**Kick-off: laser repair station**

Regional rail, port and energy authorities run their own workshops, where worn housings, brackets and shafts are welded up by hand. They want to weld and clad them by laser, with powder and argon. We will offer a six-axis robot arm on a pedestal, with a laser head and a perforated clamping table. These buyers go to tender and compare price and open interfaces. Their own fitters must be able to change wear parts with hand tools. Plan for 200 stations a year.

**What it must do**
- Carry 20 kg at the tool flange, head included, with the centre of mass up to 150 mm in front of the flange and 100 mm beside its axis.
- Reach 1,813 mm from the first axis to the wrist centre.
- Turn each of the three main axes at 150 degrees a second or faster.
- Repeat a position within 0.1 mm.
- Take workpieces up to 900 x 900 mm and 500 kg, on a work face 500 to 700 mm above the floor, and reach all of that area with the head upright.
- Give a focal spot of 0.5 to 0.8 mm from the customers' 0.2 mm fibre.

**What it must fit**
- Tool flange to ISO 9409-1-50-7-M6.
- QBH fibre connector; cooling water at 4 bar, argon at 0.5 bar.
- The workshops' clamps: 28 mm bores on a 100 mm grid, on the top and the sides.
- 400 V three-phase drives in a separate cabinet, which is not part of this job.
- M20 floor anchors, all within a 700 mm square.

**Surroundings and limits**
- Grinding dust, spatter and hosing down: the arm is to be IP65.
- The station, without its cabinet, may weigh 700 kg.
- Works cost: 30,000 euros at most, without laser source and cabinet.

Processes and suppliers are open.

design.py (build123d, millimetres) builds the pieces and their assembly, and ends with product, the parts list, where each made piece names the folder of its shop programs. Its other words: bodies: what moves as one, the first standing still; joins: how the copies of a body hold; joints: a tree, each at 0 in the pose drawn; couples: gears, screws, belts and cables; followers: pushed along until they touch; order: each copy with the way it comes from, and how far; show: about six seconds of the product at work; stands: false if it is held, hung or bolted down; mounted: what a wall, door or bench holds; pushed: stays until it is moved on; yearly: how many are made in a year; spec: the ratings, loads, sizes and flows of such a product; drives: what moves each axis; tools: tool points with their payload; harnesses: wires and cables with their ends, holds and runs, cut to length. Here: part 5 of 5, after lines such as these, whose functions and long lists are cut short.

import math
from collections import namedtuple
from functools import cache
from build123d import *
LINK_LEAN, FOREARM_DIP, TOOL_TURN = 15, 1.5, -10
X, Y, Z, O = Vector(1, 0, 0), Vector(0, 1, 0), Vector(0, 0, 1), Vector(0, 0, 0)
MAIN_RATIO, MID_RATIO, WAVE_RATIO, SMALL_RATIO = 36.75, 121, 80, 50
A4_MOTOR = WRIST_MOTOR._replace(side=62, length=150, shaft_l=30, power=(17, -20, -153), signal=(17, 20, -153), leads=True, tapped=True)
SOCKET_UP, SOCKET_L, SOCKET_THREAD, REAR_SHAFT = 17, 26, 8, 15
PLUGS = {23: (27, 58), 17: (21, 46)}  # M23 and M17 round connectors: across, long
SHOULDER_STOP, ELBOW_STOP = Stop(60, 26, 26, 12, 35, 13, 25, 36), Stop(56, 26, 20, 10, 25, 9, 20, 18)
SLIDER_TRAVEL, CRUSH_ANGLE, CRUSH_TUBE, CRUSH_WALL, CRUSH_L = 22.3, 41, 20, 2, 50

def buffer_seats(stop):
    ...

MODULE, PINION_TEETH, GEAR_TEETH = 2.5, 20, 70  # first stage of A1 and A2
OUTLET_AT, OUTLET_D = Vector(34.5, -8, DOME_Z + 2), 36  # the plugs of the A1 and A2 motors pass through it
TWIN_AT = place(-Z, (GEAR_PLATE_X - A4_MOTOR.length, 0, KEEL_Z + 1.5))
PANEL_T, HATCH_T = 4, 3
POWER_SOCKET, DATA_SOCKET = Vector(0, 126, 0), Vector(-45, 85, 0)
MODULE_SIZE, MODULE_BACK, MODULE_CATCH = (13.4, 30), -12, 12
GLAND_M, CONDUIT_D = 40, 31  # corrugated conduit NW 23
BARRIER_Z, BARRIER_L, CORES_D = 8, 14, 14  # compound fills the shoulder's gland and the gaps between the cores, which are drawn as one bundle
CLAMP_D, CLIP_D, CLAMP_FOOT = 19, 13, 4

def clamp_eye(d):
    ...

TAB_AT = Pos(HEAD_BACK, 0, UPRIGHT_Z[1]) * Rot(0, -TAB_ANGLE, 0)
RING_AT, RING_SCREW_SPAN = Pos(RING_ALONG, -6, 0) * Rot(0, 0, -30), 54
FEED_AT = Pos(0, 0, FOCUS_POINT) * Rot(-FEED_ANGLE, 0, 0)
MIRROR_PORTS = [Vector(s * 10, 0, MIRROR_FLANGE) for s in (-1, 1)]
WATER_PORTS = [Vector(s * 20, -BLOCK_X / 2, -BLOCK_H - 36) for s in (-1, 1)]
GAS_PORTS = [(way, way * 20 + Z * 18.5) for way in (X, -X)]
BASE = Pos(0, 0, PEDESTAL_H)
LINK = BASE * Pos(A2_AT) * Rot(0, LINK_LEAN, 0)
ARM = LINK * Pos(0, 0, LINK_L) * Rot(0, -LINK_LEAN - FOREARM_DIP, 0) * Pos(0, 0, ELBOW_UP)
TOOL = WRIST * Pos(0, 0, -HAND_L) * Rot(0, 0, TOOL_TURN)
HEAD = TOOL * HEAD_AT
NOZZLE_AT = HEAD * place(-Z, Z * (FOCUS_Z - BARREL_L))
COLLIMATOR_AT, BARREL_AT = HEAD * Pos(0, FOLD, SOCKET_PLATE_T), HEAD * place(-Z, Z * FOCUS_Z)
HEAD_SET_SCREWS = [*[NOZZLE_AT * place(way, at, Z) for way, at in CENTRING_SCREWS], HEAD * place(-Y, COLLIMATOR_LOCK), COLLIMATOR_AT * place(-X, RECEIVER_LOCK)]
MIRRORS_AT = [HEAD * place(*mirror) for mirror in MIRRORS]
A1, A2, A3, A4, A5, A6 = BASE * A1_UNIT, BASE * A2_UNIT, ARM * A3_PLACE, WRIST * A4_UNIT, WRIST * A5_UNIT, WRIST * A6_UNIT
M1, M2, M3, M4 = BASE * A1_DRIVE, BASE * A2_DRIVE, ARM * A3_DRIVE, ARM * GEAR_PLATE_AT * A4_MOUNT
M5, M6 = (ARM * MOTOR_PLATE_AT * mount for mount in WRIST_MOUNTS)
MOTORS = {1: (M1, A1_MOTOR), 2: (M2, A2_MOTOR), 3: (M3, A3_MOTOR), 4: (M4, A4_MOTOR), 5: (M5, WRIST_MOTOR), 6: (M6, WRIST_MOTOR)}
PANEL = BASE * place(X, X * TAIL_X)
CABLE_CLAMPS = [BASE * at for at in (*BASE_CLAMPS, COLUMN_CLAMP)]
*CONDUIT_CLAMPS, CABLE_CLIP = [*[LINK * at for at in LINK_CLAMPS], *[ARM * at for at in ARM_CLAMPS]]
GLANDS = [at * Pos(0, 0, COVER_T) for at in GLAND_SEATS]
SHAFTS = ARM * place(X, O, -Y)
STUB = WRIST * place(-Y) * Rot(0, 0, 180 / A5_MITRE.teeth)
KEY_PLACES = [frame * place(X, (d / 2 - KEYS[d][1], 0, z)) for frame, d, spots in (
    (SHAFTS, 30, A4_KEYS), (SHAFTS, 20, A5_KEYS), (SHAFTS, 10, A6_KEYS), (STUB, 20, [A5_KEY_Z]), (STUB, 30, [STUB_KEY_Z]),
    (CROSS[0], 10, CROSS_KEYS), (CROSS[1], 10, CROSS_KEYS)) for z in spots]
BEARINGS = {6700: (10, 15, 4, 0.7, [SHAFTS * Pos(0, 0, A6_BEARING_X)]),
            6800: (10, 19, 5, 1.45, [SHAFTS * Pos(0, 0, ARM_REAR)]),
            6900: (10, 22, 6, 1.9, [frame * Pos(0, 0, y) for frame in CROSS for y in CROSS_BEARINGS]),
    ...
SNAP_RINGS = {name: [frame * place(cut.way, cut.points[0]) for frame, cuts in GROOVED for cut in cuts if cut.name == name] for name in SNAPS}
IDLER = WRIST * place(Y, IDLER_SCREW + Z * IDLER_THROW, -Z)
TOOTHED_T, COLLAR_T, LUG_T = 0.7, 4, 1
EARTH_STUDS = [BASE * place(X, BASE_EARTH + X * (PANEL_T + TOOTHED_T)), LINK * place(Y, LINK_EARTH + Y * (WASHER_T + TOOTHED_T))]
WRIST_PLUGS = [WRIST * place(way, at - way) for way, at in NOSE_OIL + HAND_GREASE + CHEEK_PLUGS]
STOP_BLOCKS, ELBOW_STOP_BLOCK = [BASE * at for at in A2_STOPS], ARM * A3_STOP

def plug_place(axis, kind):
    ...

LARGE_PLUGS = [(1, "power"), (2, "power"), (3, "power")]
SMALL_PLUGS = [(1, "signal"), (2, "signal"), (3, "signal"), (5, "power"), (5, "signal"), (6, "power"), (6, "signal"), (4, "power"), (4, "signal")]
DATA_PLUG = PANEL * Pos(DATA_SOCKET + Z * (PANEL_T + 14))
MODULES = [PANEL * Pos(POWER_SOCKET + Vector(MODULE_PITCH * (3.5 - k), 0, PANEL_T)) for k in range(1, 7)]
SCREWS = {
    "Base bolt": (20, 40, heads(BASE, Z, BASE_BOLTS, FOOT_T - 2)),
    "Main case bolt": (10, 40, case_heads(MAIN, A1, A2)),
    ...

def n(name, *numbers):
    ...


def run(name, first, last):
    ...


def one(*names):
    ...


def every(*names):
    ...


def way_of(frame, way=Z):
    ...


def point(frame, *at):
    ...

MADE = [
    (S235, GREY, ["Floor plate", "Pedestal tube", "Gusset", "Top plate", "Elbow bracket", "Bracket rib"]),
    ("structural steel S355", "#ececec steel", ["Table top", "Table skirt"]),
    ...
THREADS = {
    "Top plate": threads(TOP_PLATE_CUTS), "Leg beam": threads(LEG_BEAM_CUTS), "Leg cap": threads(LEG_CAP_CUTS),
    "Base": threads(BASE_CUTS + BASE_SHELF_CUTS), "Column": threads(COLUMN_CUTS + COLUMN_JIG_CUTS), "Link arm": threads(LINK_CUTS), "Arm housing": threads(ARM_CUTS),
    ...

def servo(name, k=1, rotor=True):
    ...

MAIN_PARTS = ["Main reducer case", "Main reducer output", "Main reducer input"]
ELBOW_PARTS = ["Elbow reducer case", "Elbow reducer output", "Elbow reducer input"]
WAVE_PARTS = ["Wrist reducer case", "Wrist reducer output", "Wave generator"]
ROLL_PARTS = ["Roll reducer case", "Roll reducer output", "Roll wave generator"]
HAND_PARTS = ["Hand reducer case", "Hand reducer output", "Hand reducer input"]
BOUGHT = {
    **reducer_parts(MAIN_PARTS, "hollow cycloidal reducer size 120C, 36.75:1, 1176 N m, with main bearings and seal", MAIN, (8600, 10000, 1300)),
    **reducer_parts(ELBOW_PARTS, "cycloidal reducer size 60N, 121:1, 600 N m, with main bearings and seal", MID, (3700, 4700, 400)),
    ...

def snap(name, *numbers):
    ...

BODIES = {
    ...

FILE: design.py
    "link": [*one("Link arm", "Elbow cover", "Barrier compound", "Gland nut", "Elbow reducer output"), *n("Shoulder cover", 1, 2), *n("Barrier gland", 1, 2), "Main reducer output-2",
             "Cable sleeve-2", *n("Cable guide", 2, 4), *one("Shoulder bolt ring", "Elbow bolt ring"), "Earth stud-2", *n("Toothed washer", 3, 4), "Earth nut-2",
             *n("Conduit clamp", 1, 2), *n("Hose holder", 1, 2), *n("Clamp screw", 4, 5, 8, 9), *run("Main output bolt", 9, 16), *every("Elbow output bolt", "Link cover screw")],
    "arm": [*one("Arm housing", "Gear plate", "Motor plate", "Window cover", "Forearm", "Elbow reducer case", "Elbow O-ring", "Roll reducer case", "A4 belt",
                 "Outer ring 6806", "Outer ring 6800", "Elbow bracket", "Bracket rib", "Conduit bracket", "Cable clip", "Gauge bar", "Vent plug"),
            *servo("A3", 1, False), *servo("A4", 1, False), *servo("Wrist", 1, False), *servo("Wrist", 2, False),
            *[c for name in ("Motor belt", "Motor slide", "Elbow buffer", "Small dowel") for c in n(name, 1, 2)],
            *one("Conduit gland", "Elbow stop block", "Twin socket"), "Gland nut-2", "Conduit clamp-3", "Plug M23-3", "Motor O-ring-2", "Zeroing cartridge-2", "Long zeroing cartridge-2",
            *n("Grease plug", 2, 3), *run("Dowel", 1, 4), *run("Plug M17", 3, 9), *run("Washer", 1, 12),
            *n("Clamp screw", 6, 7), *run("Main motor screw", 9, 12), *run("Wrist case screw", 1, 8),
            *every("Elbow case bolt", "A4 motor screw", "Wrist motor screw", "Slide screw", "Window screw", "Forearm screw", "Gear plate screw",
                   "Motor plate screw", "Bracket screw", "Gauge bar screw", "Conduit bracket screw", "Elbow stop screw", "Twin socket screw")],
    "wrist": [*one("Wrist cone", "Wrist housing", "Centring ring", "Nose cap", "Cartridge", "Roll reducer output", "Wrist reducer case", "Outer ring 6804",
                   "Steady outer ring", "Inner ring 6810", "A5 shaft seal", "Cross shaft seal", "Nose O-ring", "Cartridge O-ring"), *snap("SB32", 1),
              *[c for name in ("Outer ring 6900", "Wrist plug", "Wrist buffer") for c in n(name, 1, 2)],
              *run("Wrist case screw", 9, 16), *run("Cartridge screw", 1, 4), *every("Cone screw", "Wrist flange screw")],
    "hand": [*one("Tilting body", "A5 cap", "Cap O-ring", "Belt cover", "Wrist belt", "Idler hub", "Idler screw", "Hand reducer case", "Wrist reducer output", "Outer ring 6810"),
             "Cartridge-2", "Zeroing cartridge-3", *snap("SB65", 1), *n("Outer ring 6900", 3, 4), *run("Wrist plug", 3, 6), *run("Cartridge screw", 5, 8),
             *every("Cheek screw", "Hand case screw", "Belt cover screw")],
    "tool": [*one("Tool flange", "Hand reducer output", "Tool spigot", "Adapter", "Adapter rib", "Head plate", "Upright", "Hose ring", "Hose sleeve",
                  "Mirror block", "Socket plate", "Collimator", "Fibre receiver", "Fibre plug", "Focus block", "Water plug", "Barrel", "Cover glass", "Nozzle", "Nozzle nut",
                  "Nozzle tip", "Feed bracket", "Lance holder", "Lance", "Feed tube", "Collimating lens", "Focusing lens"), "Dowel-5", "Small dowel-3", *snap("SB30", 1, 2),
             *n("Mirror", 1, 2), *n("Gas fitting", 1, 2), *run("Water fitting", 1, 6), *run("Glass O-ring", 1, 3), *run("Head dowel", 1, 6), *run("Head set screw", 1, 6),
             *every("Flange screw", "Tool screw", "Rib screw", "Head plate screw", "Upright screw", "Ring screw", "Head screw", "Socket plate screw",
                    "Focus block screw", "Mirror screw", "Feed screw", "Eye screw", "Lance screw")],
    "A1 stop": ["Stop slider-1"],
    **{f"A{k} gear": [f"Centre gear-{k}", f"Main reducer input-{k}"] for k in (1, 2)},
    **{f"A{k} rotor": [f"A{k} rotor-1", *[f"{name}-{k}" for name in ("Pinion", "End washer", "Pinion screw", "Inner ring 6908")], *snap("SW40", k)] for k in (1, 2)},
    "A3 rotor": one("A3 rotor", "Elbow reducer input"),
    "A4 shaft": [*one("A4 shaft", "A4 pulley", "Set screw", "Roll wave generator", "Inner ring 6806"), "Outer ring 6804-2", "Key-1", *snap("SW30", 1)],
    "A4 rotor": one("A4 rotor", "A4 motor pulley", "Wrist end washer", "Hub screw"),
    "A5 stub": [*one("A5 stub", "Wave generator", "A5 stub gear"), "A5 shim-3", *n("Key", 6, 7), *snap("SW20", 3), *snap("SW30", 2)],
    "A5 shaft": [*one("A5 shaft", "A5 mitre gear", "A5 pulley", "Steady inner ring", "Outer ring 6700", "A6 shaft seal"), *n("Key", 2, 3), *snap("SW20", 1, 2), *snap("SB15", 1),
                 *[c for name in ("Inner ring 6804", "Needle bearing", "A5 shim") for c in n(name, 1, 2)]],
    "A5 rotor": [*one("Wrist rotor", "Motor pulley"), "Wrist end washer-2", "Hub screw-2"],
    "A6 input": ["Hand reducer input-1", "A6 mitre gear-4", *snap("SW10", 9)],
    "lower cross shaft": ["Cross shaft-2", "A6 mitre gear-3", "Plain pulley-1", "A6 shim-3", "Spacer-3", *n("Inner ring 6900", 3, 4), *n("Key", 10, 11), *snap("SW10", 7, 8)],
    "upper cross shaft": ["Cross shaft-1", "A6 mitre gear-2", "Cross pulley-1", "A6 shim-2", "Spacer-2", *n("Inner ring 6900", 1, 2), *n("Key", 8, 9), *snap("SW10", 5, 6)],
    "A6 shaft": [*one("A6 shaft", "A6 mitre gear", "A6 pulley", "A6 shim", "Spacer", "Inner ring 6700", "Inner ring 6800"), *n("Key", 4, 5), *snap("SW10", 1, 2, 3, 4)],
    "A6 rotor": ["Wrist rotor-2", "Motor pulley-2", "Wrist end washer-3", "Hub screw-3"],
    "idler": ["Idler roller-1"],
}


def joined(how, *pairs):
    return [[a, b, how] for group, b in pairs for a in ([group] if isinstance(group, str) else group)]


def on_shafts(*words):
    trains = [members for body, members in BODIES.items() if body.endswith(("shaft", "stub", "input")) and body != "A4 shaft"]
    return [([copy for copy in rest if any(word in copy for word in words)], shaft) for shaft, *rest in trains]


JOINS = [
    # MAG fillet welds
    *joined("weld", (["Pedestal tube-1", *run("Gusset", 1, 4)], "Floor plate-1"), (["Top plate-1", *run("Gusset", 1, 4)], "Pedestal tube-1"),
            ([*run("Table skirt", 1, 4), *n("Table rib", 1, 2)], "Table top-1"), *[(f"Table skirt-{k}", f"Table skirt-{k % 4 + 1}") for k in range(1, 5)],
            *[(n("Table skirt", 1, 3), beam) for beam in n("Leg beam", 1, 2)], *[(n("Leg cap", k, k + 4), f"Leg-{k}") for k in range(1, 5)],
            ("Bracket rib-1", "Elbow bracket-1")),
    # Each cable sleeve is pressed in before the centre gear goes on, with a ring anvil right under the reducer's output.
    # The centre gears (at 150 C) and the A4 shaft are fitted with heat. Grommets and stoppers are only pushed in, and the
    # inner rings on the ground stock of the A5 and A6 shafts are a push fit
    *joined("press", (n("Base pin", 1, 2), "Top plate-1"), (run("Dowel", 1, 4), "Arm housing-1"), ("Dowel-5", "Adapter-1"),
            (n("Small dowel", 1, 2), "Forearm-1"), ("Small dowel-3", "Hand reducer output-1"), (run("Head dowel", 1, 6), "Mirror block-1"),
            ("A4 pulley-1", "A4 shaft-1"), ("A5 shaft seal-1", "Wrist housing-1"), ("Cross shaft seal-1", "Cartridge-1"),
            ([*n("Lip seal", 1, 2), "Column grommet-1"], "Column-1"), ("Breather cap-1", "Breather pipe-1"),
            *[(f"{a}-{k}", f"{b}-{k}") for k in (1, 2)
              for a, b in (("Centre gear", "Main reducer input"), ("Cable sleeve", "Main reducer output"), ("Inner ring 6908", "Pinion"))],
            *[(n("Cable guide", k, k + 2), f"Cable sleeve-{k}") for k in (1, 2)],
            *on_shafts("Inner ring", "Steady", "Key", "Needle", "seal"), ("Inner ring 6806-1", "A4 pulley-1"), ("Key-1", "A4 shaft-1"),
            ("Nose cap-1", "Wrist housing-1"), ("Inner ring 6810-1", "Cartridge-1"), ("A5 cap-1", "Tilting body-1")),
    *joined("glue", ("Breather pipe-1", "Column-1"), (n("Barrier gland", 1, 2), "Barrier compound-1")),
    ["Lance holder-1", "Feed bracket-1", "clamp"],
    *joined("snap", ("Hose sleeve-1", "Hose ring-1"), (run("Crimp module", 1, 6), "Power socket-1")),
    ["Feed tube-1", "Lance-1", "solder"],  # silver brazed by torch
]


def hinge(name, on, frame, way=Z, moves=None, limits=None, now=0):
    joint = {"name": name, "type": "hinge", "on": on, "moves": moves or name, "at": frame.position, "axis": way_of(frame, way)}
    return {**joint, "range": [limit - now for limit in limits]} if limits else joint


# The ranges are the bare arm's; with this head and table the controller also keeps the tool clear of wrist, base and table.
# The gauges meet their notches at A1 65, A2 -55, A3 115, A4 0 and A5 0; the lines of A6 meet at 0.
JOINTS = [
    hinge("A1", "ground", A1, Z, "column", (-185, 185)),
    hinge("A2", "column", A2, -Z, "link", (-185, 65), -90 - LINK_LEAN),
    hinge("A3", "link", A3, -Z, "arm", (-138, 175), 90 + LINK_LEAN + FOREARM_DIP),
    hinge("A4", "arm", A4, Z, "wrist", (-350, 350)),
    hinge("A5", "wrist", A5, Z, "hand", (-130, 130), 90),
    hinge("A6", "hand", A6, Z, "tool", (-350, 350), -TOOL_TURN),
    hinge("A1 gear", "column", A1), hinge("A1 rotor", "column", M1), hinge("A2 gear", "column", A2), hinge("A2 rotor", "column", M2),
    hinge("A3 rotor", "arm", M3), hinge("A4 shaft", "arm", SHAFTS), hinge("A4 rotor", "arm", M4),
    hinge("A5 stub", "wrist", A5), hinge("A5 shaft", "wrist", BEARINGS[6804][-1][0]), hinge("A5 rotor", "arm", M5, -Z),
    hinge("A6 input", "hand", A6), hinge("lower cross shaft", "hand", BEARINGS[6900][-1][2]), hinge("upper cross shaft", "wrist", BEARINGS[6900][-1][0]),
    hinge("A6 shaft", "wrist", BEARINGS[6700][-1][0]), hinge("A6 rotor", "arm", M6, -Z), hinge("idler", "hand", IDLER),
    hinge("A1 stop", "ground", A1, limits=(-SLIDER_TRAVEL, SLIDER_TRAVEL)),
]


def couple(follows, drive, follower, driver, **how):
    return {"follows": follows, "drive": drive, "between": [follower, driver], **how}


COUPLES = [
    *[c for k in (1, 2) for c in (couple(f"A{k} gear", f"A{k}", f"Main reducer input-{k}", f"Main reducer output-{k}", ratio=MAIN_RATIO, unit=True),
                                  couple(f"A{k} rotor", f"A{k} gear", f"Pinion-{k}", f"Centre gear-{k}", ratio=-GEAR_TEETH / PINION_TEETH))],
    couple("A3 rotor", "A3", "Elbow reducer input-1", "Elbow reducer output-1", ratio=MID_RATIO, unit=True),
    couple("A4 shaft", "A4", "Roll wave generator-1", "Roll reducer output-1", ratio=WAVE_RATIO, unit=True),
    couple("A4 rotor", "A4 shaft", "A4 motor pulley-1", "A4 pulley-1", belt="A4 belt-1"),
    couple("A5 stub", "A5", "Wave generator-1", "Wrist reducer output-1", ratio=-WAVE_RATIO, unit=True),
    couple("A5 shaft", "A5 stub", "A5 mitre gear-1", "A5 stub gear-1", ratio=-1),
    couple("A5 rotor", "A5 shaft", "Motor pulley-1", "A5 pulley-1", belt="Motor belt-1"),
    couple("A6 input", "A6", "Hand reducer input-1", "Hand reducer output-1", ratio=-SMALL_RATIO, unit=True),
    couple("lower cross shaft", "A6 input", "A6 mitre gear-3", "A6 mitre gear-4", ratio=-1),
    couple("upper cross shaft", "lower cross shaft", "Cross pulley-1", "Plain pulley-1", belt="Wrist belt-1"),
    couple("idler", "lower cross shaft", "Idler roller-1", "Plain pulley-1", belt="Wrist belt-1", crossed=True),  # it runs on the belt's back
    couple("A6 shaft", "upper cross shaft", "A6 mitre gear-1", "A6 mitre gear-2", ratio=-1),
    couple("A6 rotor", "A6 shaft", "Motor pulley-2", "A6 pulley-1", belt="Motor belt-2"),
]
# The lesser of the reducer's rating and what the motor gives through its ratio at 80% efficiency (70% in the wrist); only A1 is limited by its motor.
DRIVES = [
    {"joint": "A1", "by": one("A1 motor", "A1 rotor"), "rated": 820, "peak": 2400, "speed": 200, "brake": True},
    {"joint": "A2", "by": one("A2 motor", "A2 rotor"), "rated": 1176, "peak": 2940, "speed": 175, "brake": True},
    {"joint": "A3", "by": one("A3 motor", "A3 rotor"), "rated": 600, "peak": 1500, "speed": 190, "brake": True},
    {"joint": "A4", "by": one("A4 motor", "A4 rotor"), "rated": 82, "peak": 178, "speed": 430, "brake": True},
    {"joint": "A5", "by": one("Wrist motor", "Wrist rotor"), "rated": 82, "peak": 178, "speed": 430, "brake": True, "with": "A4"},
    {"joint": "A6", "by": ["Wrist motor-2", "Wrist rotor-2"], "rated": 33, "peak": 73, "speed": 630, "brake": True, "with": "A5"},  # and with A4
]


def put(names, way=None, travel=0):
    step = {"put": [names] if isinstance(names, str) else names}
    return {**step, "from": way, "travel": travel} if way else step


def group(name, *group_steps):
    return {"group": name, "steps": list(group_steps)}


def tighten(name, first=1, last=None, travel=None):
    _, length, places = SCREWS[name]
    return put(run(name, first, last or len(places)), way_of(places[first - 1]), travel or length + 20)


def bearing(size, k):
    return [f"Inner ring {size}-{k}", f"Outer ring {size}-{k}"]


def key(k, travel=30):
    return put(f"Key-{k}", way_of(KEY_PLACES[k - 1]), travel)


def clip(name, k, travel=30):
    return put(snap(name, k), way_of(SNAP_RINGS[name][k - 1]), travel)


def in_nose(name, *first, forward=32):
    """Through the seat of the A5 reducer."""
    return {"put": [name], "path": [*first, BACK * -forward, Y * -100]}


def rear_key(k):
    return {"put": [f"Key-{k}"], "path": [Y * -6, BACK * 110]}


def main_axis(k, frame):
    """The reducer with its gear and sleeve, and the motor with its pinion, are built on the bench."""
    out = way_of(frame)
    return [group(f"A{k} reducer", put([f"{part}-{k}" for part in MAIN_PARTS]), put(f"Cable sleeve-{k}", out, 120),
                  put(f"Centre gear-{k}", -out, 40), put(f"Main O-ring-{k}", -out, 40), put(f"Cable guide-{k}", -out, 20), put(f"Cable guide-{k + 2}", out, 20)),
            group(f"A{k} pinion", put(f"Pinion-{k}"), put(bearing(6908, k), -out, 80), clip("SW40", k, 70)),
            group(f"A{k} drive", put(servo(f"A{k}")), put(f"@A{k} pinion", out, 50), put(f"End washer-{k}", out, 70), tighten("Pinion screw", k, k, 80))]


def earth_stud(k):
    return [put(copy, way_of(EARTH_STUDS[k - 1]), 80)
            for copy in (f"Toothed washer-{2 * k - 1}", f"Earth stud-{k}", f"Toothed washer-{2 * k}", f"Earth nut-{k}")]


def hub_screw(k, way):
    return [put(f"Wrist end washer-{k}", way, 20), tighten("Hub screw", k, k)]


def cartridge(k, *seal):
    return [group(f"cartridge {k}", put(f"Cartridge-{k}"), *seal, put(bearing(6900, 2 * k - 1), -Y, 20), put(f"Cross shaft-{k}", Y, 60),
                  put(bearing(6900, 2 * k), Y, 40), put(f"A6 shim-{k + 1}", -Y, 30), key(6 + 2 * k), put(f"A6 mitre gear-{k + 1}", -Y, 30),
                  clip("SW10", 2 * k + 3), put(f"Spacer-{k + 1}", Y, 30), key(7 + 2 * k)),
            put(f"@cartridge {k}", Y, 80), tighten("Cartridge screw", 4 * k - 3, 4 * k)]


def wrist_drive(k):
    """The motor goes in at the inner end of its slots, is drawn out until its belt is tight, and is screwed down."""
    return [group(f"A{k + 4} drive", put(servo("Wrist", k)), put(f"Motor slide-{k}", -BACK, 60), tighten("Wrist motor screw", 4 * k - 3, 4 * k, 190),
                  put(f"Motor pulley-{k}", -BACK, 50), *hub_screw(k + 1, -BACK)),
            put(f"@A{k + 4} drive", BACK, 220), put(run("Washer", 4 * k + 1, 4 * k + 4), BACK, 30), tighten("Slide screw", 4 * k - 3, 4 * k)]


BACK, UP, HEAD_BACKWARD = way_of(ARM, X), way_of(ARM), way_of(TOOL, X)
ORDER = [
    put("Floor plate-1"), put("Pedestal tube-1", Z, 30), put(run("Gusset", 1, 4), Z, 220), put("Top plate-1", Z, 30), put(n("Base pin", 1, 2), Z, 40),
    *main_axis(1, A1), *main_axis(2, A2),
    group("base", put("Base-1"), put(n("Crush tube", 1, 2), Z, 30), tighten("Crush tube screw"), put("Stop slider-1", Z, 40),
          *[{"put": pair, "path": [Z * 30, X * -50, Z * -150]} for pair in (one("Cable clamp", "Core clamp"), n("Clamp screw", 1, 2))]),
    group("base and column", put("Column-1"), put("Lip seal-1", -Z, 100), put("@A1 reducer", -Z, 120), tighten("Main case bolt", 1, 11),
          put("@base", -Z, 60), tighten("Main output bolt", 1, 8, 280), put("Bottom cover-1", -Z, 30), tighten("Bottom cover screw")),
    put("@base and column", Z, 60), tighten("Base bolt"),
    put("Lip seal-2", Y, 180), put("@A2 reducer", Y, 200), tighten("Main case bolt", 12, 22),
    put("Motor O-ring-1", Z, 20), put("A2 motor O-ring-1", -Y, 20), put("Grease plug-1", Y, 40),
    put("@A1 drive", Z, 260), tighten("Main motor screw", 1, 4, 260), put("@A2 drive", -Y, 260), tighten("Main motor screw", 5, 8, 260),
    put([*n("Oil plug", 1, 2), "Long zeroing cartridge-1"], -Y, 90), put(one("Zeroing cartridge", "Column grommet"), Z, 40),
    put("Breather pipe-1", -X, 60), put("Breather cap-1", -Z, 20), {"put": ["Core clamp-2"], "path": [Y * 5, Z * 4, Y * 80]}, tighten("Clamp screw", 3, 3, 90),
    *[step for k in (1, 2) for step in (group(f"A2 stop {k}", put(f"Stop block-{k}"), put(f"Shoulder buffer-{k}", way_of(STOP_BLOCKS[k - 1], Y), 20)),
                                        put(f"@A2 stop {k}", Y, 120))], tighten("Stop screw"),
    put("Link arm-1", Y, 140), put("Shoulder bolt ring-1", Y, 80), tighten("Main output bolt", 9, 16, 120), *earth_stud(2)[:2],
    put(n("Conduit clamp", 1, 2), Y, 30), tighten("Clamp screw", 4, 5), put(n("Hose holder", 1, 2), Y, 30), tighten("Clamp screw", 8, 9),
    group("A3 reducer", put(one(*ELBOW_PARTS)), put("Elbow O-ring-1", -Y, 90)),
    group("arm", put("Arm housing-1"), put("@A3 reducer", Y, 100), tighten("Elbow case bolt"), put(run("Dowel", 1, 4), BACK, 90),
          put(["Conduit clamp-3", "Cable clip-1", "Long zeroing cartridge-2"], -Y, 90), tighten("Clamp screw", 6, 7),
          put("Conduit bracket-1", Y, 40), tighten("Conduit bracket screw"), put("Elbow stop block-1", Y, 40), tighten("Elbow stop screw"),
          *[put(f"Elbow buffer-{k}", way_of(ELBOW_STOP_BLOCK * at), 20) for k, at in enumerate(buffer_seats(ELBOW_STOP), 1)],
          put("Grease plug-2", BACK, 40), put("Grease plug-3", -UP, 40), put("Motor O-ring-2", -Y, 20),
          put(servo("A3"), -Y, 140), tighten("Main motor screw", 9, 12, 260)),
    put("@arm", -Y, 80), put("Elbow bolt ring-1", Y, 90), tighten("Elbow output bolt", travel=120),
    put("Forearm-1", -BACK, 30), tighten("Forearm screw", travel=110), put("Vent plug-1", UP, 30),
    put(one(*ROLL_PARTS), -BACK, 60), tighten("Wrist case screw", 1, 8),
    # The A4 drive is built, and its belt tensioned, on the bench. All belts are endless and are slipped over a pulley without flanges
    group("A4 shaft", put("A4 pulley-1"), put(bearing(6806, 1), -BACK, 60), put("A4 shaft-1", -BACK, 60), put("Set screw-1", way_of(SHAFTS, X), 20), key(1)),
    group("A4 drive", put("Gear plate-1"), put("@A4 shaft", -BACK, 50),
          put(servo("A4"), -BACK, 50), put(run("Washer", 1, 4), BACK, 30), tighten("A4 motor screw"),
          put("A4 motor pulley-1", BACK, 40), *hub_screw(1, BACK), {"put": ["A4 belt-1"], "in_place": "wound"}),
    put("@A4 drive", BACK, 500), tighten("Gear plate screw", travel=90), clip("SW30", 1, 60), put("Twin socket-1", -UP, 60), tighten("Twin socket screw"),
    group("cone", put("Wrist cone-1"), put(one("Steady inner ring", "Steady outer ring"), BACK, 30)), put("@cone", -BACK, 30), tighten("Cone screw", travel=280),
    put(n("Small dowel", 1, 2), Y, 20), put("Gauge bar-1", Y, 20), tighten("Gauge bar screw"), put("Zeroing cartridge-2", Y, 30),
    group("wrist", put("Wrist housing-1"), put("A5 shaft seal-1", -BACK, 120), put(bearing(6804, 1), -BACK, 120), clip("SB32", 1, 120),
          put(one("Wrist buffer", "Wrist plug"), UP, 30), put(["Wrist buffer-2", "Wrist plug-2"], -UP, 30)),
    put("Centring ring-1", -BACK, 30), put("@wrist", -BACK, 30), tighten("Wrist flange screw"),
    group("A5 shaft", put("A5 shaft-1"), put("Needle bearing-1", -BACK, 210), put("A6 shaft seal-1", -BACK, 210), put("Needle bearing-2", BACK, 210)),
    put("@A5 shaft", BACK, 960),
    put(bearing(6804, 2), BACK, 90), put("A5 shim-1", BACK, 90), rear_key(3), put("A5 pulley-1", BACK, 80), clip("SW20", 2, 60),
    in_nose("A5 shim-2"), in_nose("Key-2", Y * -3), in_nose("A5 mitre gear-1"), clip("SW20", 1, 90),
    group("A6 shaft", put("A6 shaft-1"), put(snap("SW10", 2), -BACK, 40), put(bearing(6700, 1), -BACK, 40)),
    put("@A6 shaft", -BACK, 1000), clip("SB15", 1, 90), put("Spacer-1", -BACK, 90), in_nose("Key-4", Y * -3, forward=17), put("A6 mitre gear-1", -BACK, 90), clip("SW10", 1, 90),
    put("Nose cap-1", -BACK, 30), put(snap("SW10", 3), BACK, 40), rear_key(5), put("A6 pulley-1", BACK, 80), put("A6 shim-1", BACK, 30), put(bearing(6800, 1), BACK, 20), clip("SW10", 4),
    {"put": n("Motor belt", 1, 2), "in_place": "wound"}, put("Motor plate-1", BACK, 70), tighten("Motor plate screw"),
    *wrist_drive(1), *wrist_drive(2), {"put": ["Window cover-1"], "path": [BACK * 10, Y * -150]}, tighten("Window screw"),
    group("A5 reducer", put("A5 stub-1"), put("A5 shim-3", Y, 30), key(6), key(7), put("A5 stub gear-1", Y, 30), clip("SW20", 3),
          put(one(*WAVE_PARTS), -Y, 50), clip("SW30", 2)),
    put("Nose O-ring-1", -Y, 20),
    # The spiral teeth screw into mesh.
    {"put": ["@A5 reducer"], "path": [Y * -7, Y * -80], "lead": -266, "at": STUB.position}, tighten("Wrist case screw", 9, 16),
    group("A5 cap", put("A5 cap-1"), put("Cap O-ring-1", Y, 20)),
    put("Tilting body-1", -UP, 140), put("@A5 cap", -Y, 40), tighten("Cheek screw"), put("Zeroing cartridge-3", Y, 30), put("Cartridge O-ring-1", Y, 30),
    *cartridge(1, put("Cross shaft seal-1", -Y, 20)), put(bearing(6810, 1), Y, 50), clip("SB65", 1), *cartridge(2),
    put(one("Cross pulley", "Plain pulley"), Y, 30), clip("SW10", 6), clip("SW10", 8), {"put": ["Wrist belt-1"], "in_place": "wound"},
    put(one("Idler hub", "Idler roller"), Y, 30), tighten("Idler screw"), put("Belt cover-1", Y, 40), tighten("Belt cover screw"),
    group("A6 reducer", put(one(*HAND_PARTS)), put("A6 mitre gear-4", UP, 30), clip("SW10", 9)), put("@A6 reducer", -UP, 50), tighten("Hand case screw"),
    *[put(f"Wrist plug-{k}", way_of(WRIST_PLUGS[k - 1]), 30) for k in range(3, 7)],
    put("Small dowel-3", -UP, 20), put("Tool flange-1", -UP, 20), tighten("Flange screw"),
    put("Elbow cover-1", Y, 50), tighten("Link cover screw", 7, 12),
    group("panel", put("Connector panel-1"), put(one("Power socket", "Data socket"), X, 40), tighten("Socket screw"), put("Lock nut-1", -X, 20),
          put(run("Standoff", 1, 4), -X, 20), put("Resolver board-1", -X, 20), tighten("Board screw")),
    put(["Plug M23-1", "Plug M17-1"], -Z, 12), {"put": ["Plug M23-2", "Plug M17-2"], "path": [Y * 12, X * 250]},
    {"put": ["Plug M23-3", "Plug M17-3"], "path": [Y * 12, BACK * -40, Y * -200]}, put(run("Plug M17", 4, 9), -BACK, 12),
    # The leads reach 200 mm out of the base's window: modules and board plugs go in while the panel stands before it.
    group("wired panel", put("@panel"), put(run("Crimp module", 1, 6), -X, 40)),
    put("@wired panel", X, 60), tighten("Panel screw"), *earth_stud(1), put("Plug M23-4", X, 30),
    # The arm's harness comes with the barrier gland cast round its cores. The halves of the shoulder cover,
    # the conduit gland and both nuts are closed round it where it lies.
    put("Conduit gland-1", Y, 30), {"put": ["Gland nut-2"], "path": [Y * -12, UP * -150]}, *earth_stud(2)[2:],
    group("barrier gland", put("Barrier gland-1"), put("Barrier gland-2", way_of(GLANDS[0], Y), 30),
          {"put": ["Barrier compound-1"], "in_place": "poured"}),
    group("shoulder cover", put("Shoulder cover-1"), put("Shoulder cover-2", way_of(LINK, -X), 40), put("@barrier gland", Y, 20), put("Gland nut-1", -Y, 12)),
    put("@shoulder cover", Y, 45), tighten("Link cover screw", 1, 6),
    put("Hatch-1", Y, 40), tighten("Hatch screw"),
    group("bracket", put("Elbow bracket-1"), put("Bracket rib-1", -BACK, 70)), put("@bracket", UP, 30), tighten("Bracket screw"),
    group("lance", put("Lance-1"), put("Feed tube-1", -way_of(HEAD * FEED_AT), 40)),
    group("barrel", put("Barrel-1"), put("Glass O-ring-3", UP, 20), put("Focusing lens-1", UP, 20), clip("SB30", 2)),
    group("collimator", put("Collimator-1"), put("Glass O-ring-2", -UP, 20), put("Collimating lens-1", -UP, 20), clip("SB30", 1), put("Fibre receiver-1", UP, 20)),
    group("head", put("Mirror block-1"), *[put(n("Head dowel", k, k + 1), way_of(HEAD, way), 20) for k, way in ((1, -Y), (3, Y), (5, -Z))],
          put("Mirror-1", way_of(HEAD, -Y), 90), tighten("Mirror screw", 1, 4),
          put("Mirror-2", way_of(HEAD, Y), 90), tighten("Mirror screw", 5, 8), put("Socket plate-1", UP, 20), tighten("Socket plate screw"),
          put("@collimator", UP, 30), put("Focus block-1", -UP, 20), tighten("Focus block screw", travel=100),
          put(run("Water fitting", 1, 4), way_of(HEAD, -Y), 20), put(n("Water fitting", 5, 6), way_of(HEAD, Y), 20), put("Water plug-1", -HEAD_BACKWARD, 20),
          put("Feed bracket-1", -UP, 100), tighten("Feed screw"), put("Lance holder-1", -HEAD_BACKWARD, 40), tighten("Eye screw"), put("@barrel", -UP, 130),
          put("Glass O-ring-1", -UP, 20), put("Cover glass-1", -UP, 20), put("Nozzle-1", -UP, 20),
          put("Nozzle nut-1", -UP, 80), put("Nozzle tip-1", -UP, 20), put("Gas fitting-1", HEAD_BACKWARD, 20), put("Gas fitting-2", -HEAD_BACKWARD, 20),
          *[put(f"Head set screw-{k}", way_of(at), 30) for k, at in enumerate(HEAD_SET_SCREWS, 1)],
          put("@lance", way_of(HEAD * FEED_AT), 260), tighten("Lance screw")),
    group("tool", put("Adapter-1"), put("Adapter rib-1", -UP, 20), tighten("Rib screw"), put("Head plate-1", -HEAD_BACKWARD, 20), tighten("Head plate screw"),
          put(["Dowel-5", "Tool spigot-1"], UP, 40), put("Upright-1", -HEAD_BACKWARD, 50), tighten("Upright screw", 1, 2), tighten("Upright screw", 3, 4),
          put("Hose ring-1", way_of(TOOL * TAB_AT), 20), tighten("Ring screw"), put("Hose sleeve-1", way_of(TOOL * TAB_AT * RING_AT, -X), 60),
          put("@head", -HEAD_BACKWARD, 30), tighten("Head screw"),
          {**put("Fibre plug-1", UP, 60), "turn": {"at": COLLIMATOR_AT.position, "axis": UP, "angle": 90}}),
    put("@tool", -UP, 30), tighten("Tool screw"),
    *[group(f"leg {k}", put(f"Leg-{k}"), put(f"Leg cap-{k}", -Z, 20), put(f"Leg cap-{k + 4}", Z, 20), put(f"Leg stud-{k}", Z, 40)) for k in range(1, 5)],
    group("table", put("Table top-1"), put(n("Table rib", 1, 2), -Z, 30), *[put(f"Table skirt-{k}", -Z, 220) for k in range(1, 5)],
          put(n("Leg beam", 1, 2), -Z, 40), *[put(f"@leg {k}", -Z, 40) for k in range(1, 5)]),
    put("@table", -X, 600),
]

# Rails, all from the cabinet, whose stop circuit cuts drives and brakes:
#   U, V, W, PE of each axis: its drive, 400 V; 6, 8 and 4.5 A for A1 to A3 and 1.6 A in the wrist, three times that for seconds; its module of the power socket
#   brake of each axis: its output, 24 V, 0.8 A (0.4 A in the wrist); the same module and cable
#   +24V, 0.3 A: resolver board; data socket, with the RS-485 pair. J2 to J7 excite the resolvers of A1 to A6 with 7 V, and read them and the windings' Pt1000.
#   PE: the base by its stud, the link arm by a stud under the shoulder cover, column and arm through their motors. Fuses for drives and brakes are in the cabinet.
#   Screens: each is bonded to its motor's plug, and in the base to the socket's frame or, through the board's standoffs, to the panel.
DATA_NETS = ["+24V", "GND", "RS485A", "RS485B"]
# amps of a phase and of the brake, mm2, diameter
MOTOR_CABLES = {1: (6, 0.8, 0.75, 8.1), 2: (8, 0.8, 1.0, 8.8), 3: (4.5, 0.8, 0.5, 7.2), **{k: (1.6, 0.4, 0.25, 6.1) for k in (4, 5, 6)}}
PAIR_D = 2.2
CORE_COLOURS = ["white", "brown", "green", "yellow", "grey", "pink", "blue", "red", "screen"]


def resolver_nets(k):
    return [f"EXC{k}", "GND", f"SIN{k}P", f"SIN{k}N", f"COS{k}P", f"COS{k}N", f"TEMP{k}", "GND", "SCREEN"]


def power_leads(k):
    """Net, colour and amps, pin by pin."""
    amps, brake, _, _ = MOTOR_CABLES[k]
    return [*[(f"{phase}{k}", "black", amps) for phase in "UVW"], ("PE", "green-yellow", 0),
            (f"BRAKE{k}+", "red", brake), (f"BRAKE{k}-", "blue", brake), ("PE", "screen", 0)]


def signal_leads(k):
    return [(net, colour, 0.025) for net, colour in zip(resolver_nets(k), CORE_COLOURS)]


def cores(leads, first=1):
    return [[net, str(first + i), str(1 + i), colour, amps] for i, (net, colour, amps) in enumerate(leads)]


def motor_end(k, kind):
    d, at = getattr(MOTORS[k][1], kind)[0], plug_place(k, kind)
    plug = f"Plug M{d}-{(LARGE_PLUGS if d == 23 else SMALL_PLUGS).index((k, kind)) + 1}"
    return {"on": "Twin socket-1" if MOTORS[k][1].leads else DRIVES[k - 1]["by"][0], "drawn": plug, "by": f"M{d} {7 if kind == 'power' else 9}",
            "at": point(at, Z * (PLUGS[d][1] - SOCKET_THREAD)), "out": way_of(at), "keyed": f"{kind} coding, marked A{k}"}


def flying_leads(kind, leads, size):
    _, y, z = getattr(A4_MOTOR, kind)
    return {"name": f"A4 {kind} leads", "after": "@A4 drive",
            "ends": {"motor": {"on": "A4 motor-1", "by": "lead", "at": point(M4, 0, y, z), "out": -BACK, "row": UP, "pitch": 1.2},
                     "socket": {"on": "Twin socket-1", "by": "solder", "at": point(ARM * TWIN_AT, -12, -0.45 * y, 0), "out": UP, "row": Y, "pitch": 1.6}},
            "runs": [covered("twisted", "motor", 95, point(M4, 8, y, z - 38), "socket")],
            "wires": [[net, f"motor.{pin}", f"socket.{pin}", f"{size} {colour}", amps] for pin, (net, colour, amps) in enumerate(leads[:-1], 1)]}


def earth_lug(k, out):
    return {"on": f"Earth stud-{k}", "by": "ring M6", "at": point(EARTH_STUDS[k - 1], Z * COLLAR_T), "out": out, "row": way_of(EARTH_STUDS[k - 1])}

def motor_harness(name, axes, holds, runs, lug=None):
    """Made and tested on the bench, and drawn down into the base, modules and board plugs first."""
    ends, wires, cables = {}, [], []
    for k in axes:
        _, _, mm2, d = MOTOR_CABLES[k]
        ends |= {f"p{k}": {"on": "Power socket-1", "drawn": f"Crimp module-{k}", "by": "heavy-duty 7", "amps": 16,
                           "at": point(MODULES[k - 1], Z * MODULE_BACK), "out": -X, "row": Z, "keyed": f"marked A{k}"},
                 f"j{k}": {"board": "Resolver board-1", "ref": f"J{k + 1}", "keyed": f"marked A{k}"},
                 f"m{k}": motor_end(k, "power"), f"r{k}": motor_end(k, "signal")}
        power = {"kind": f"6x{mm2} screened robot cable 600 V", "d": d, "from": f"p{k}", "to": f"m{k}", "cores": cores(power_leads(k))}
        signal = {"kind": "4x2x0.14 screened robot cable", "d": 4.4, "from": f"j{k}", "to": f"r{k}", "cores": cores(signal_leads(k))}
        if lug:
            *pairs, screen = signal["cores"]
            cables += [{**power, "from": "jackets", "cores": cores(power_leads(k), len(wires) + 1)},
                       *[{**signal, "kind": "2x0.14 twisted screened robot cable", "d": PAIR_D, "cores": pairs[i:i + 2] + [screen] * (i == 0)} for i in range(0, 8, 2)]]
            wires += [[net, f"p{k}.{pin}", f"jackets.{len(wires) + pin}", f"{mm2} mm2 PTFE flex 600 V {colour.replace('screen', 'grey')}", amps]
                      for pin, (net, colour, amps) in enumerate(power_leads(k), 1)]
        else:
            cables += [power, signal]
    if lug:
        ends |= {"lug": lug, "frame": {"on": "Power socket-1", "by": "ferrule", "at": point(PANEL, POWER_SOCKET - X * 51), "out": -X},
                 "jackets": {"on": "Barrier compound-1", "by": "strip", "at": point(GLANDS[0], Z * (BARRIER_Z + BARRIER_L)), "along": Y}}
        wires.append(["PE", "frame.1", "lug.1", "1.5 mm2 PTFE flex green-yellow", 0])
    return {"name": name, "after": "Plug M17-7", "ends": ends, "holds": holds, "runs": runs, "wires": wires, "cables": cables}


def held_by(copy, frame, at=O, along=Z):
    return {"by": copy, "at": point(frame, at), "along": way_of(frame, along)}


def cable_clamp(k):
    copy, d = ("Cable clamp-1", CLAMP_D) if k == 1 else (f"Core clamp-{k - 1}", CORES_D)
    return held_by(copy, CABLE_CLAMPS[k - 1], clamp_eye(d), X)


def conduit_clamp(k):
    return held_by(f"Conduit clamp-{k}", CONDUIT_CLAMPS[k - 1], clamp_eye(CONDUIT_D), X)


def covered(cover, *via):
    return {"via": list(via), "cover": cover}


def led(frame, *points):
    return [point(frame, *p) for p in points]


def service_loops(side):
    """Length and way of the leads from the modules and from the board to the clamp on that side of the base."""
    return {"p": (380, (150, 10 * side, 150), (100, 25 * side, 190), (130, 60 * side, 140), (150, 70 * side, 90), (105, 85 * side, 80)),
            "j": (390, (160, 20 * side, 205), (100, 40 * side, 195), (150, 60 * side, 150), (160, 70 * side, 100), (105, 85 * side, 85))}


# A1 winds up a wide loop in the base. The arm's harness then twists through column and shoulder, runs up the link arm's back
# in divisible conduit, and crosses A3 in a free loop that ends in a swivel.
# Inside the castings it has no jackets: greased single cores and thin pairs lie loose in a braid. They are clamped with A2 at mid-range,
# so the 185 mm along that axis twist by 675 degrees a metre each way, of the 820 that the thickest bears.
# The jackets begin in the gland of the shoulder cover, where compound round each core seals column and base from the conduit
CONDUIT, SLEEVE = "conduit 23", "braid"
ROUND_KEEL = led(ARM, (80, -42, -76), (98, 0, -62))
HARNESSES = [
    motor_harness("Column", (1, 2),
                  {"base": cable_clamp(1), "outlet": held_by("Column grommet-1", BASE, OUTLET_AT, Vector(0.2, -0.15, 1))},
                  [*[[f"{end}{k}", length, *led(BASE, *way), "base"] for end, (length, *way) in service_loops(1).items() for k in (1, 2)],
                   covered(SLEEVE, "base", 820, *led(BASE, (-30, 115, 55), (-115, 100, 36), (-145, 45, 32), (-100, 14, 45), (-45, 10, 120), (-12, 10, 243), (14, 2, 345)), "outlet"),
                   ["outlet", 315, *led(BASE, (25, -45, 480), (50, -105, 455), (105, -105, 425)), "m1"],
                   ["outlet", 210, *led(BASE, (36, -40, 475), (65, -74, 482)), "r1"],
                   ["outlet", 210, point(BASE, 26, -40, 485), "m2"],
                   ["outlet", 210, point(BASE, 24, -55, 458), "r2"]]),
    motor_harness("Arm", (3, 4, 5, 6),
                  {"base": cable_clamp(2), "column": cable_clamp(3), "shoulder": held_by("Barrier gland-1", GLANDS[0]),
                   "lower": conduit_clamp(1), "upper": conduit_clamp(2), "swivel": held_by("Conduit gland-1", GLANDS[1], Z * 6),
                   "front": conduit_clamp(3), "rear": held_by("Cable clip-1", CABLE_CLIP, clamp_eye(CLIP_D), X)},
                  [*[covered(SLEEVE, f"{end}{k}", length, *led(BASE, *way), "base") for end, (length, *way) in service_loops(-1).items() for k in (3, 4, 5, 6)],
                   ["frame", 380, *led(BASE, *service_loops(-1)["p"][1:]), "base"],
                   covered(SLEEVE, "base", 850, *led(BASE, (-30, -115, 55), (-115, -100, 36), (-145, -45, 32), (-90, -14, 45), (-20, -10, 120),
                                                     (0, -10, 250), (-8, 4, 335), (20, 40, 380), (40, 80, 372)), "column"),
                   covered(SLEEVE, "column", 450, *led(BASE, (-60, 80, 368), (-88, 25, 378), (-120, 8, 425), (-146, -2, 475), (-156, 40, 512)), "shoulder"),
                   ["shoulder", 105, "lug"], ["shoulder", BARRIER_Z + BARRIER_L, "jackets"],
                   covered(CONDUIT, "jackets", 295, *led(LINK, (0, 290, 45), (-10, 285, 130)), "lower"),
                   covered(CONDUIT, "lower", 262, "upper"),
                   covered(CONDUIT, "upper", 810, *led(ARM, (-85, 300, -300), (-150, 350, -160), (-230, 300, -75), (-260, 180, -75)), "swivel"),
                   covered(CONDUIT, "swivel", 220, point(ARM, -245, -50, -75), "front"),
                   ["swivel", 125, "m4"], covered("sleeve", "swivel", 95, "r4"),
                   covered(SLEEVE, "front", 195, "rear"),
                   ["front", 205, *led(ARM, (-118, -70, -80), (-120, -45, -120), (-105, -12, -140)), "m3"],
                   covered("sleeve", "front", 250, *led(ARM, (-115, -62, -90), (-105, -25, -140), (-80, -40, -170)), "r3"),
                   ["rear", 130, "m5"], covered("sleeve", "rear", 125, "r5"),
                   covered("sleeve", "rear", 195, *ROUND_KEEL, "m6"), covered("sleeve", "rear", 175, *ROUND_KEEL, "r6")],
                  earth_lug(2, way_of(LINK, -X))),
    flying_leads("power", power_leads(4), "0.25 mm2 PTFE 600 V"), flying_leads("signal", signal_leads(4), "0.14 mm2 PTFE"),
    {"name": "Data", "after": "Board screw-4",
     "ends": {"socket": {"on": "Data socket-1", "by": "solder", "at": point(PANEL, DATA_SOCKET + Z * (PANEL_T - 10)), "out": -X, "row": Y, "pitch": 3},
              "board": {"board": "Resolver board-1", "ref": "J1"}},
     "runs": [covered("twisted", "socket", 165, point(BASE, 185, -62, 110), point(BASE, 175, -68, 175), "board")],
     "wires": [[net, f"socket.{pin}", f"board.{pin}", f"AWG24 {colour}", 0.3] for pin, (net, colour) in enumerate(zip(DATA_NETS, ("red", "black", "green", "yellow")), 1)]},
    {"name": "Cabinet data",
     "ends": {"plug": {"on": "Data socket-1", "drawn": "Plug M23-4", "by": "M23 12", "at": point(DATA_PLUG, 0, 0, PLUGS[23][1] - SOCKET_THREAD), "out": X},
              "cabinet": {"by": "open", "at": point(BASE, 348, -45, 94), "out": Vector(-1, 0, -0.33)}},
     "runs": [["plug", 55, "cabinet"]],
     "cables": [{"kind": "4x0.5 screened cable", "d": 11, "from": "plug", "to": "cabinet",
                 "cores": [[net, str(pin), str(pin), colour, 0.3] for pin, (net, colour) in enumerate(zip(DATA_NETS, CORE_COLOURS), 1)]}]},
    {"name": "Earth",
     "ends": {"stud": earth_lug(1, -Y),
              "cabinet": {"by": "open", "at": point(BASE, 282, -68, 228), "out": Vector(-0.4, 0, 1)}},
     "runs": [["stud", 95, point(BASE, 255, -62, 255), "cabinet"]],
     "wires": [["PE", "stud.1", "cabinet.1", "6 mm2 green-yellow"]]},
    *[{"name": f"Gas {k}",
       "ends": {"nozzle": {"on": f"Gas fitting-{k}", "by": "fitting", "at": point(NOZZLE_AT, at + way * 8), "out": way_of(NOZZLE_AT, way)},
                "supply": {"by": "open", "body": "tool", "at": point(NOZZLE_AT, way * 50 + Vector(0, 12, -88)), "out": way_of(NOZZLE_AT, Z - Y * 0.5)}},
       "runs": [["nozzle", 130, "supply"]],
       "cables": [{"kind": "white PU hose", "d": 4, "from": "nozzle", "to": "supply"}]} for k, (way, at) in enumerate(GAS_PORTS, 1)],
]


def move(seconds, *angles, **more):
    return {"move": {f"A{k}": angle for k, angle in enumerate(angles, 1)}, "seconds": seconds, **more}


SHOW = [move(1, -95, -8, -6, 30, -25, 60),
        move(1, -28.5, 16.8, 14.1, -18.9, -21.5, 27.1),
        move(0.3, -28.5, 20.1, 17.6, -19.9, -27.9, 29.6),
        move(0.5, -20.3, 15.7, 22.2, -21.8, -30.3, 22.9, steady=True),
        move(0.5, -11.2, 12.7, 25.2, -23.6, -33, 15.3, steady=True),
        move(0.5, -1.5, 11.4, 26.4, -25, -36.1, 6.9, steady=True),
        move(0.5, 8.3, 12.1, 25.8, -26, -39.4, -1.7, steady=True),
        move(0.5, 28.5, 15.2, 11.6, 18.4, -17.6, -45.7),
        move(0.9, 95, -8, -6, -30, -25, -60),
        move(1, 0, 0, 0, 0, 0, 0)]

product = {
    "name": "Six-axis laser welding robot, 20 kg, 1813 mm, with pedestal, head and table",
    "yearly": 200,
    "pieces": {**{name: {"folder": name.lower().replace(" ", "_"), "material": material, "finish": finish,
                         **({"threads": THREADS[name]} if name in THREADS else {})} for material, finish, names in MADE for name in names}, **BOUGHT},
    "bodies": BODIES,
    "joins": JOINS,
    "joints": JOINTS,
    "couples": COUPLES,
    "followers": [{"joint": "A1 stop", "between": ["Stop slider-1", "Column-1"], "pushed": True}],
    "drives": DRIVES,
    "tools": [{"on": "Tool flange-1", "at": TOOL.position, "payload_kg": 20}],
    "order": ORDER,
    "harnesses": HARNESSES,
    "show": SHOW,
    "stands": False,
    "mounted": ["Floor plate-1", *run("Leg cap", 1, 4)],  # sixteen M20 anchors hold the floor plate; the table only stands on its feet
    # 250 kg of arm; pedestal 80 kg, table 265 kg, head and brackets 10 kg are estimates
    # the covers go on with flange sealant, and the leads are sealed into their grommets; neither is drawn
    "spec": {"grams": 605000, "volts": 400, "ip": 65, "mates": [["Tool flange-1", "PCD 50"]],
             "flows": [{"of": "water", "bar": 4, "in": point(HEAD, WATER_PORTS[0] - Y * 12), "out": point(HEAD, WATER_PORTS[1] - Y * 12), "bore": 3},
                       *[{"of": "water", "bar": 4, "in": point(at, MIRROR_PORTS[0] + Z * 12), "out": point(at, MIRROR_PORTS[1] + Z * 12), "bore": 3} for at in MIRRORS_AT],
                       {"of": "argon", "bar": 0.5, "in": point(NOZZLE_AT, GAS_PORTS[0][1] + X * 6), "out": point(NOZZLE_AT, Z * 62), "bore": 2}]},
}
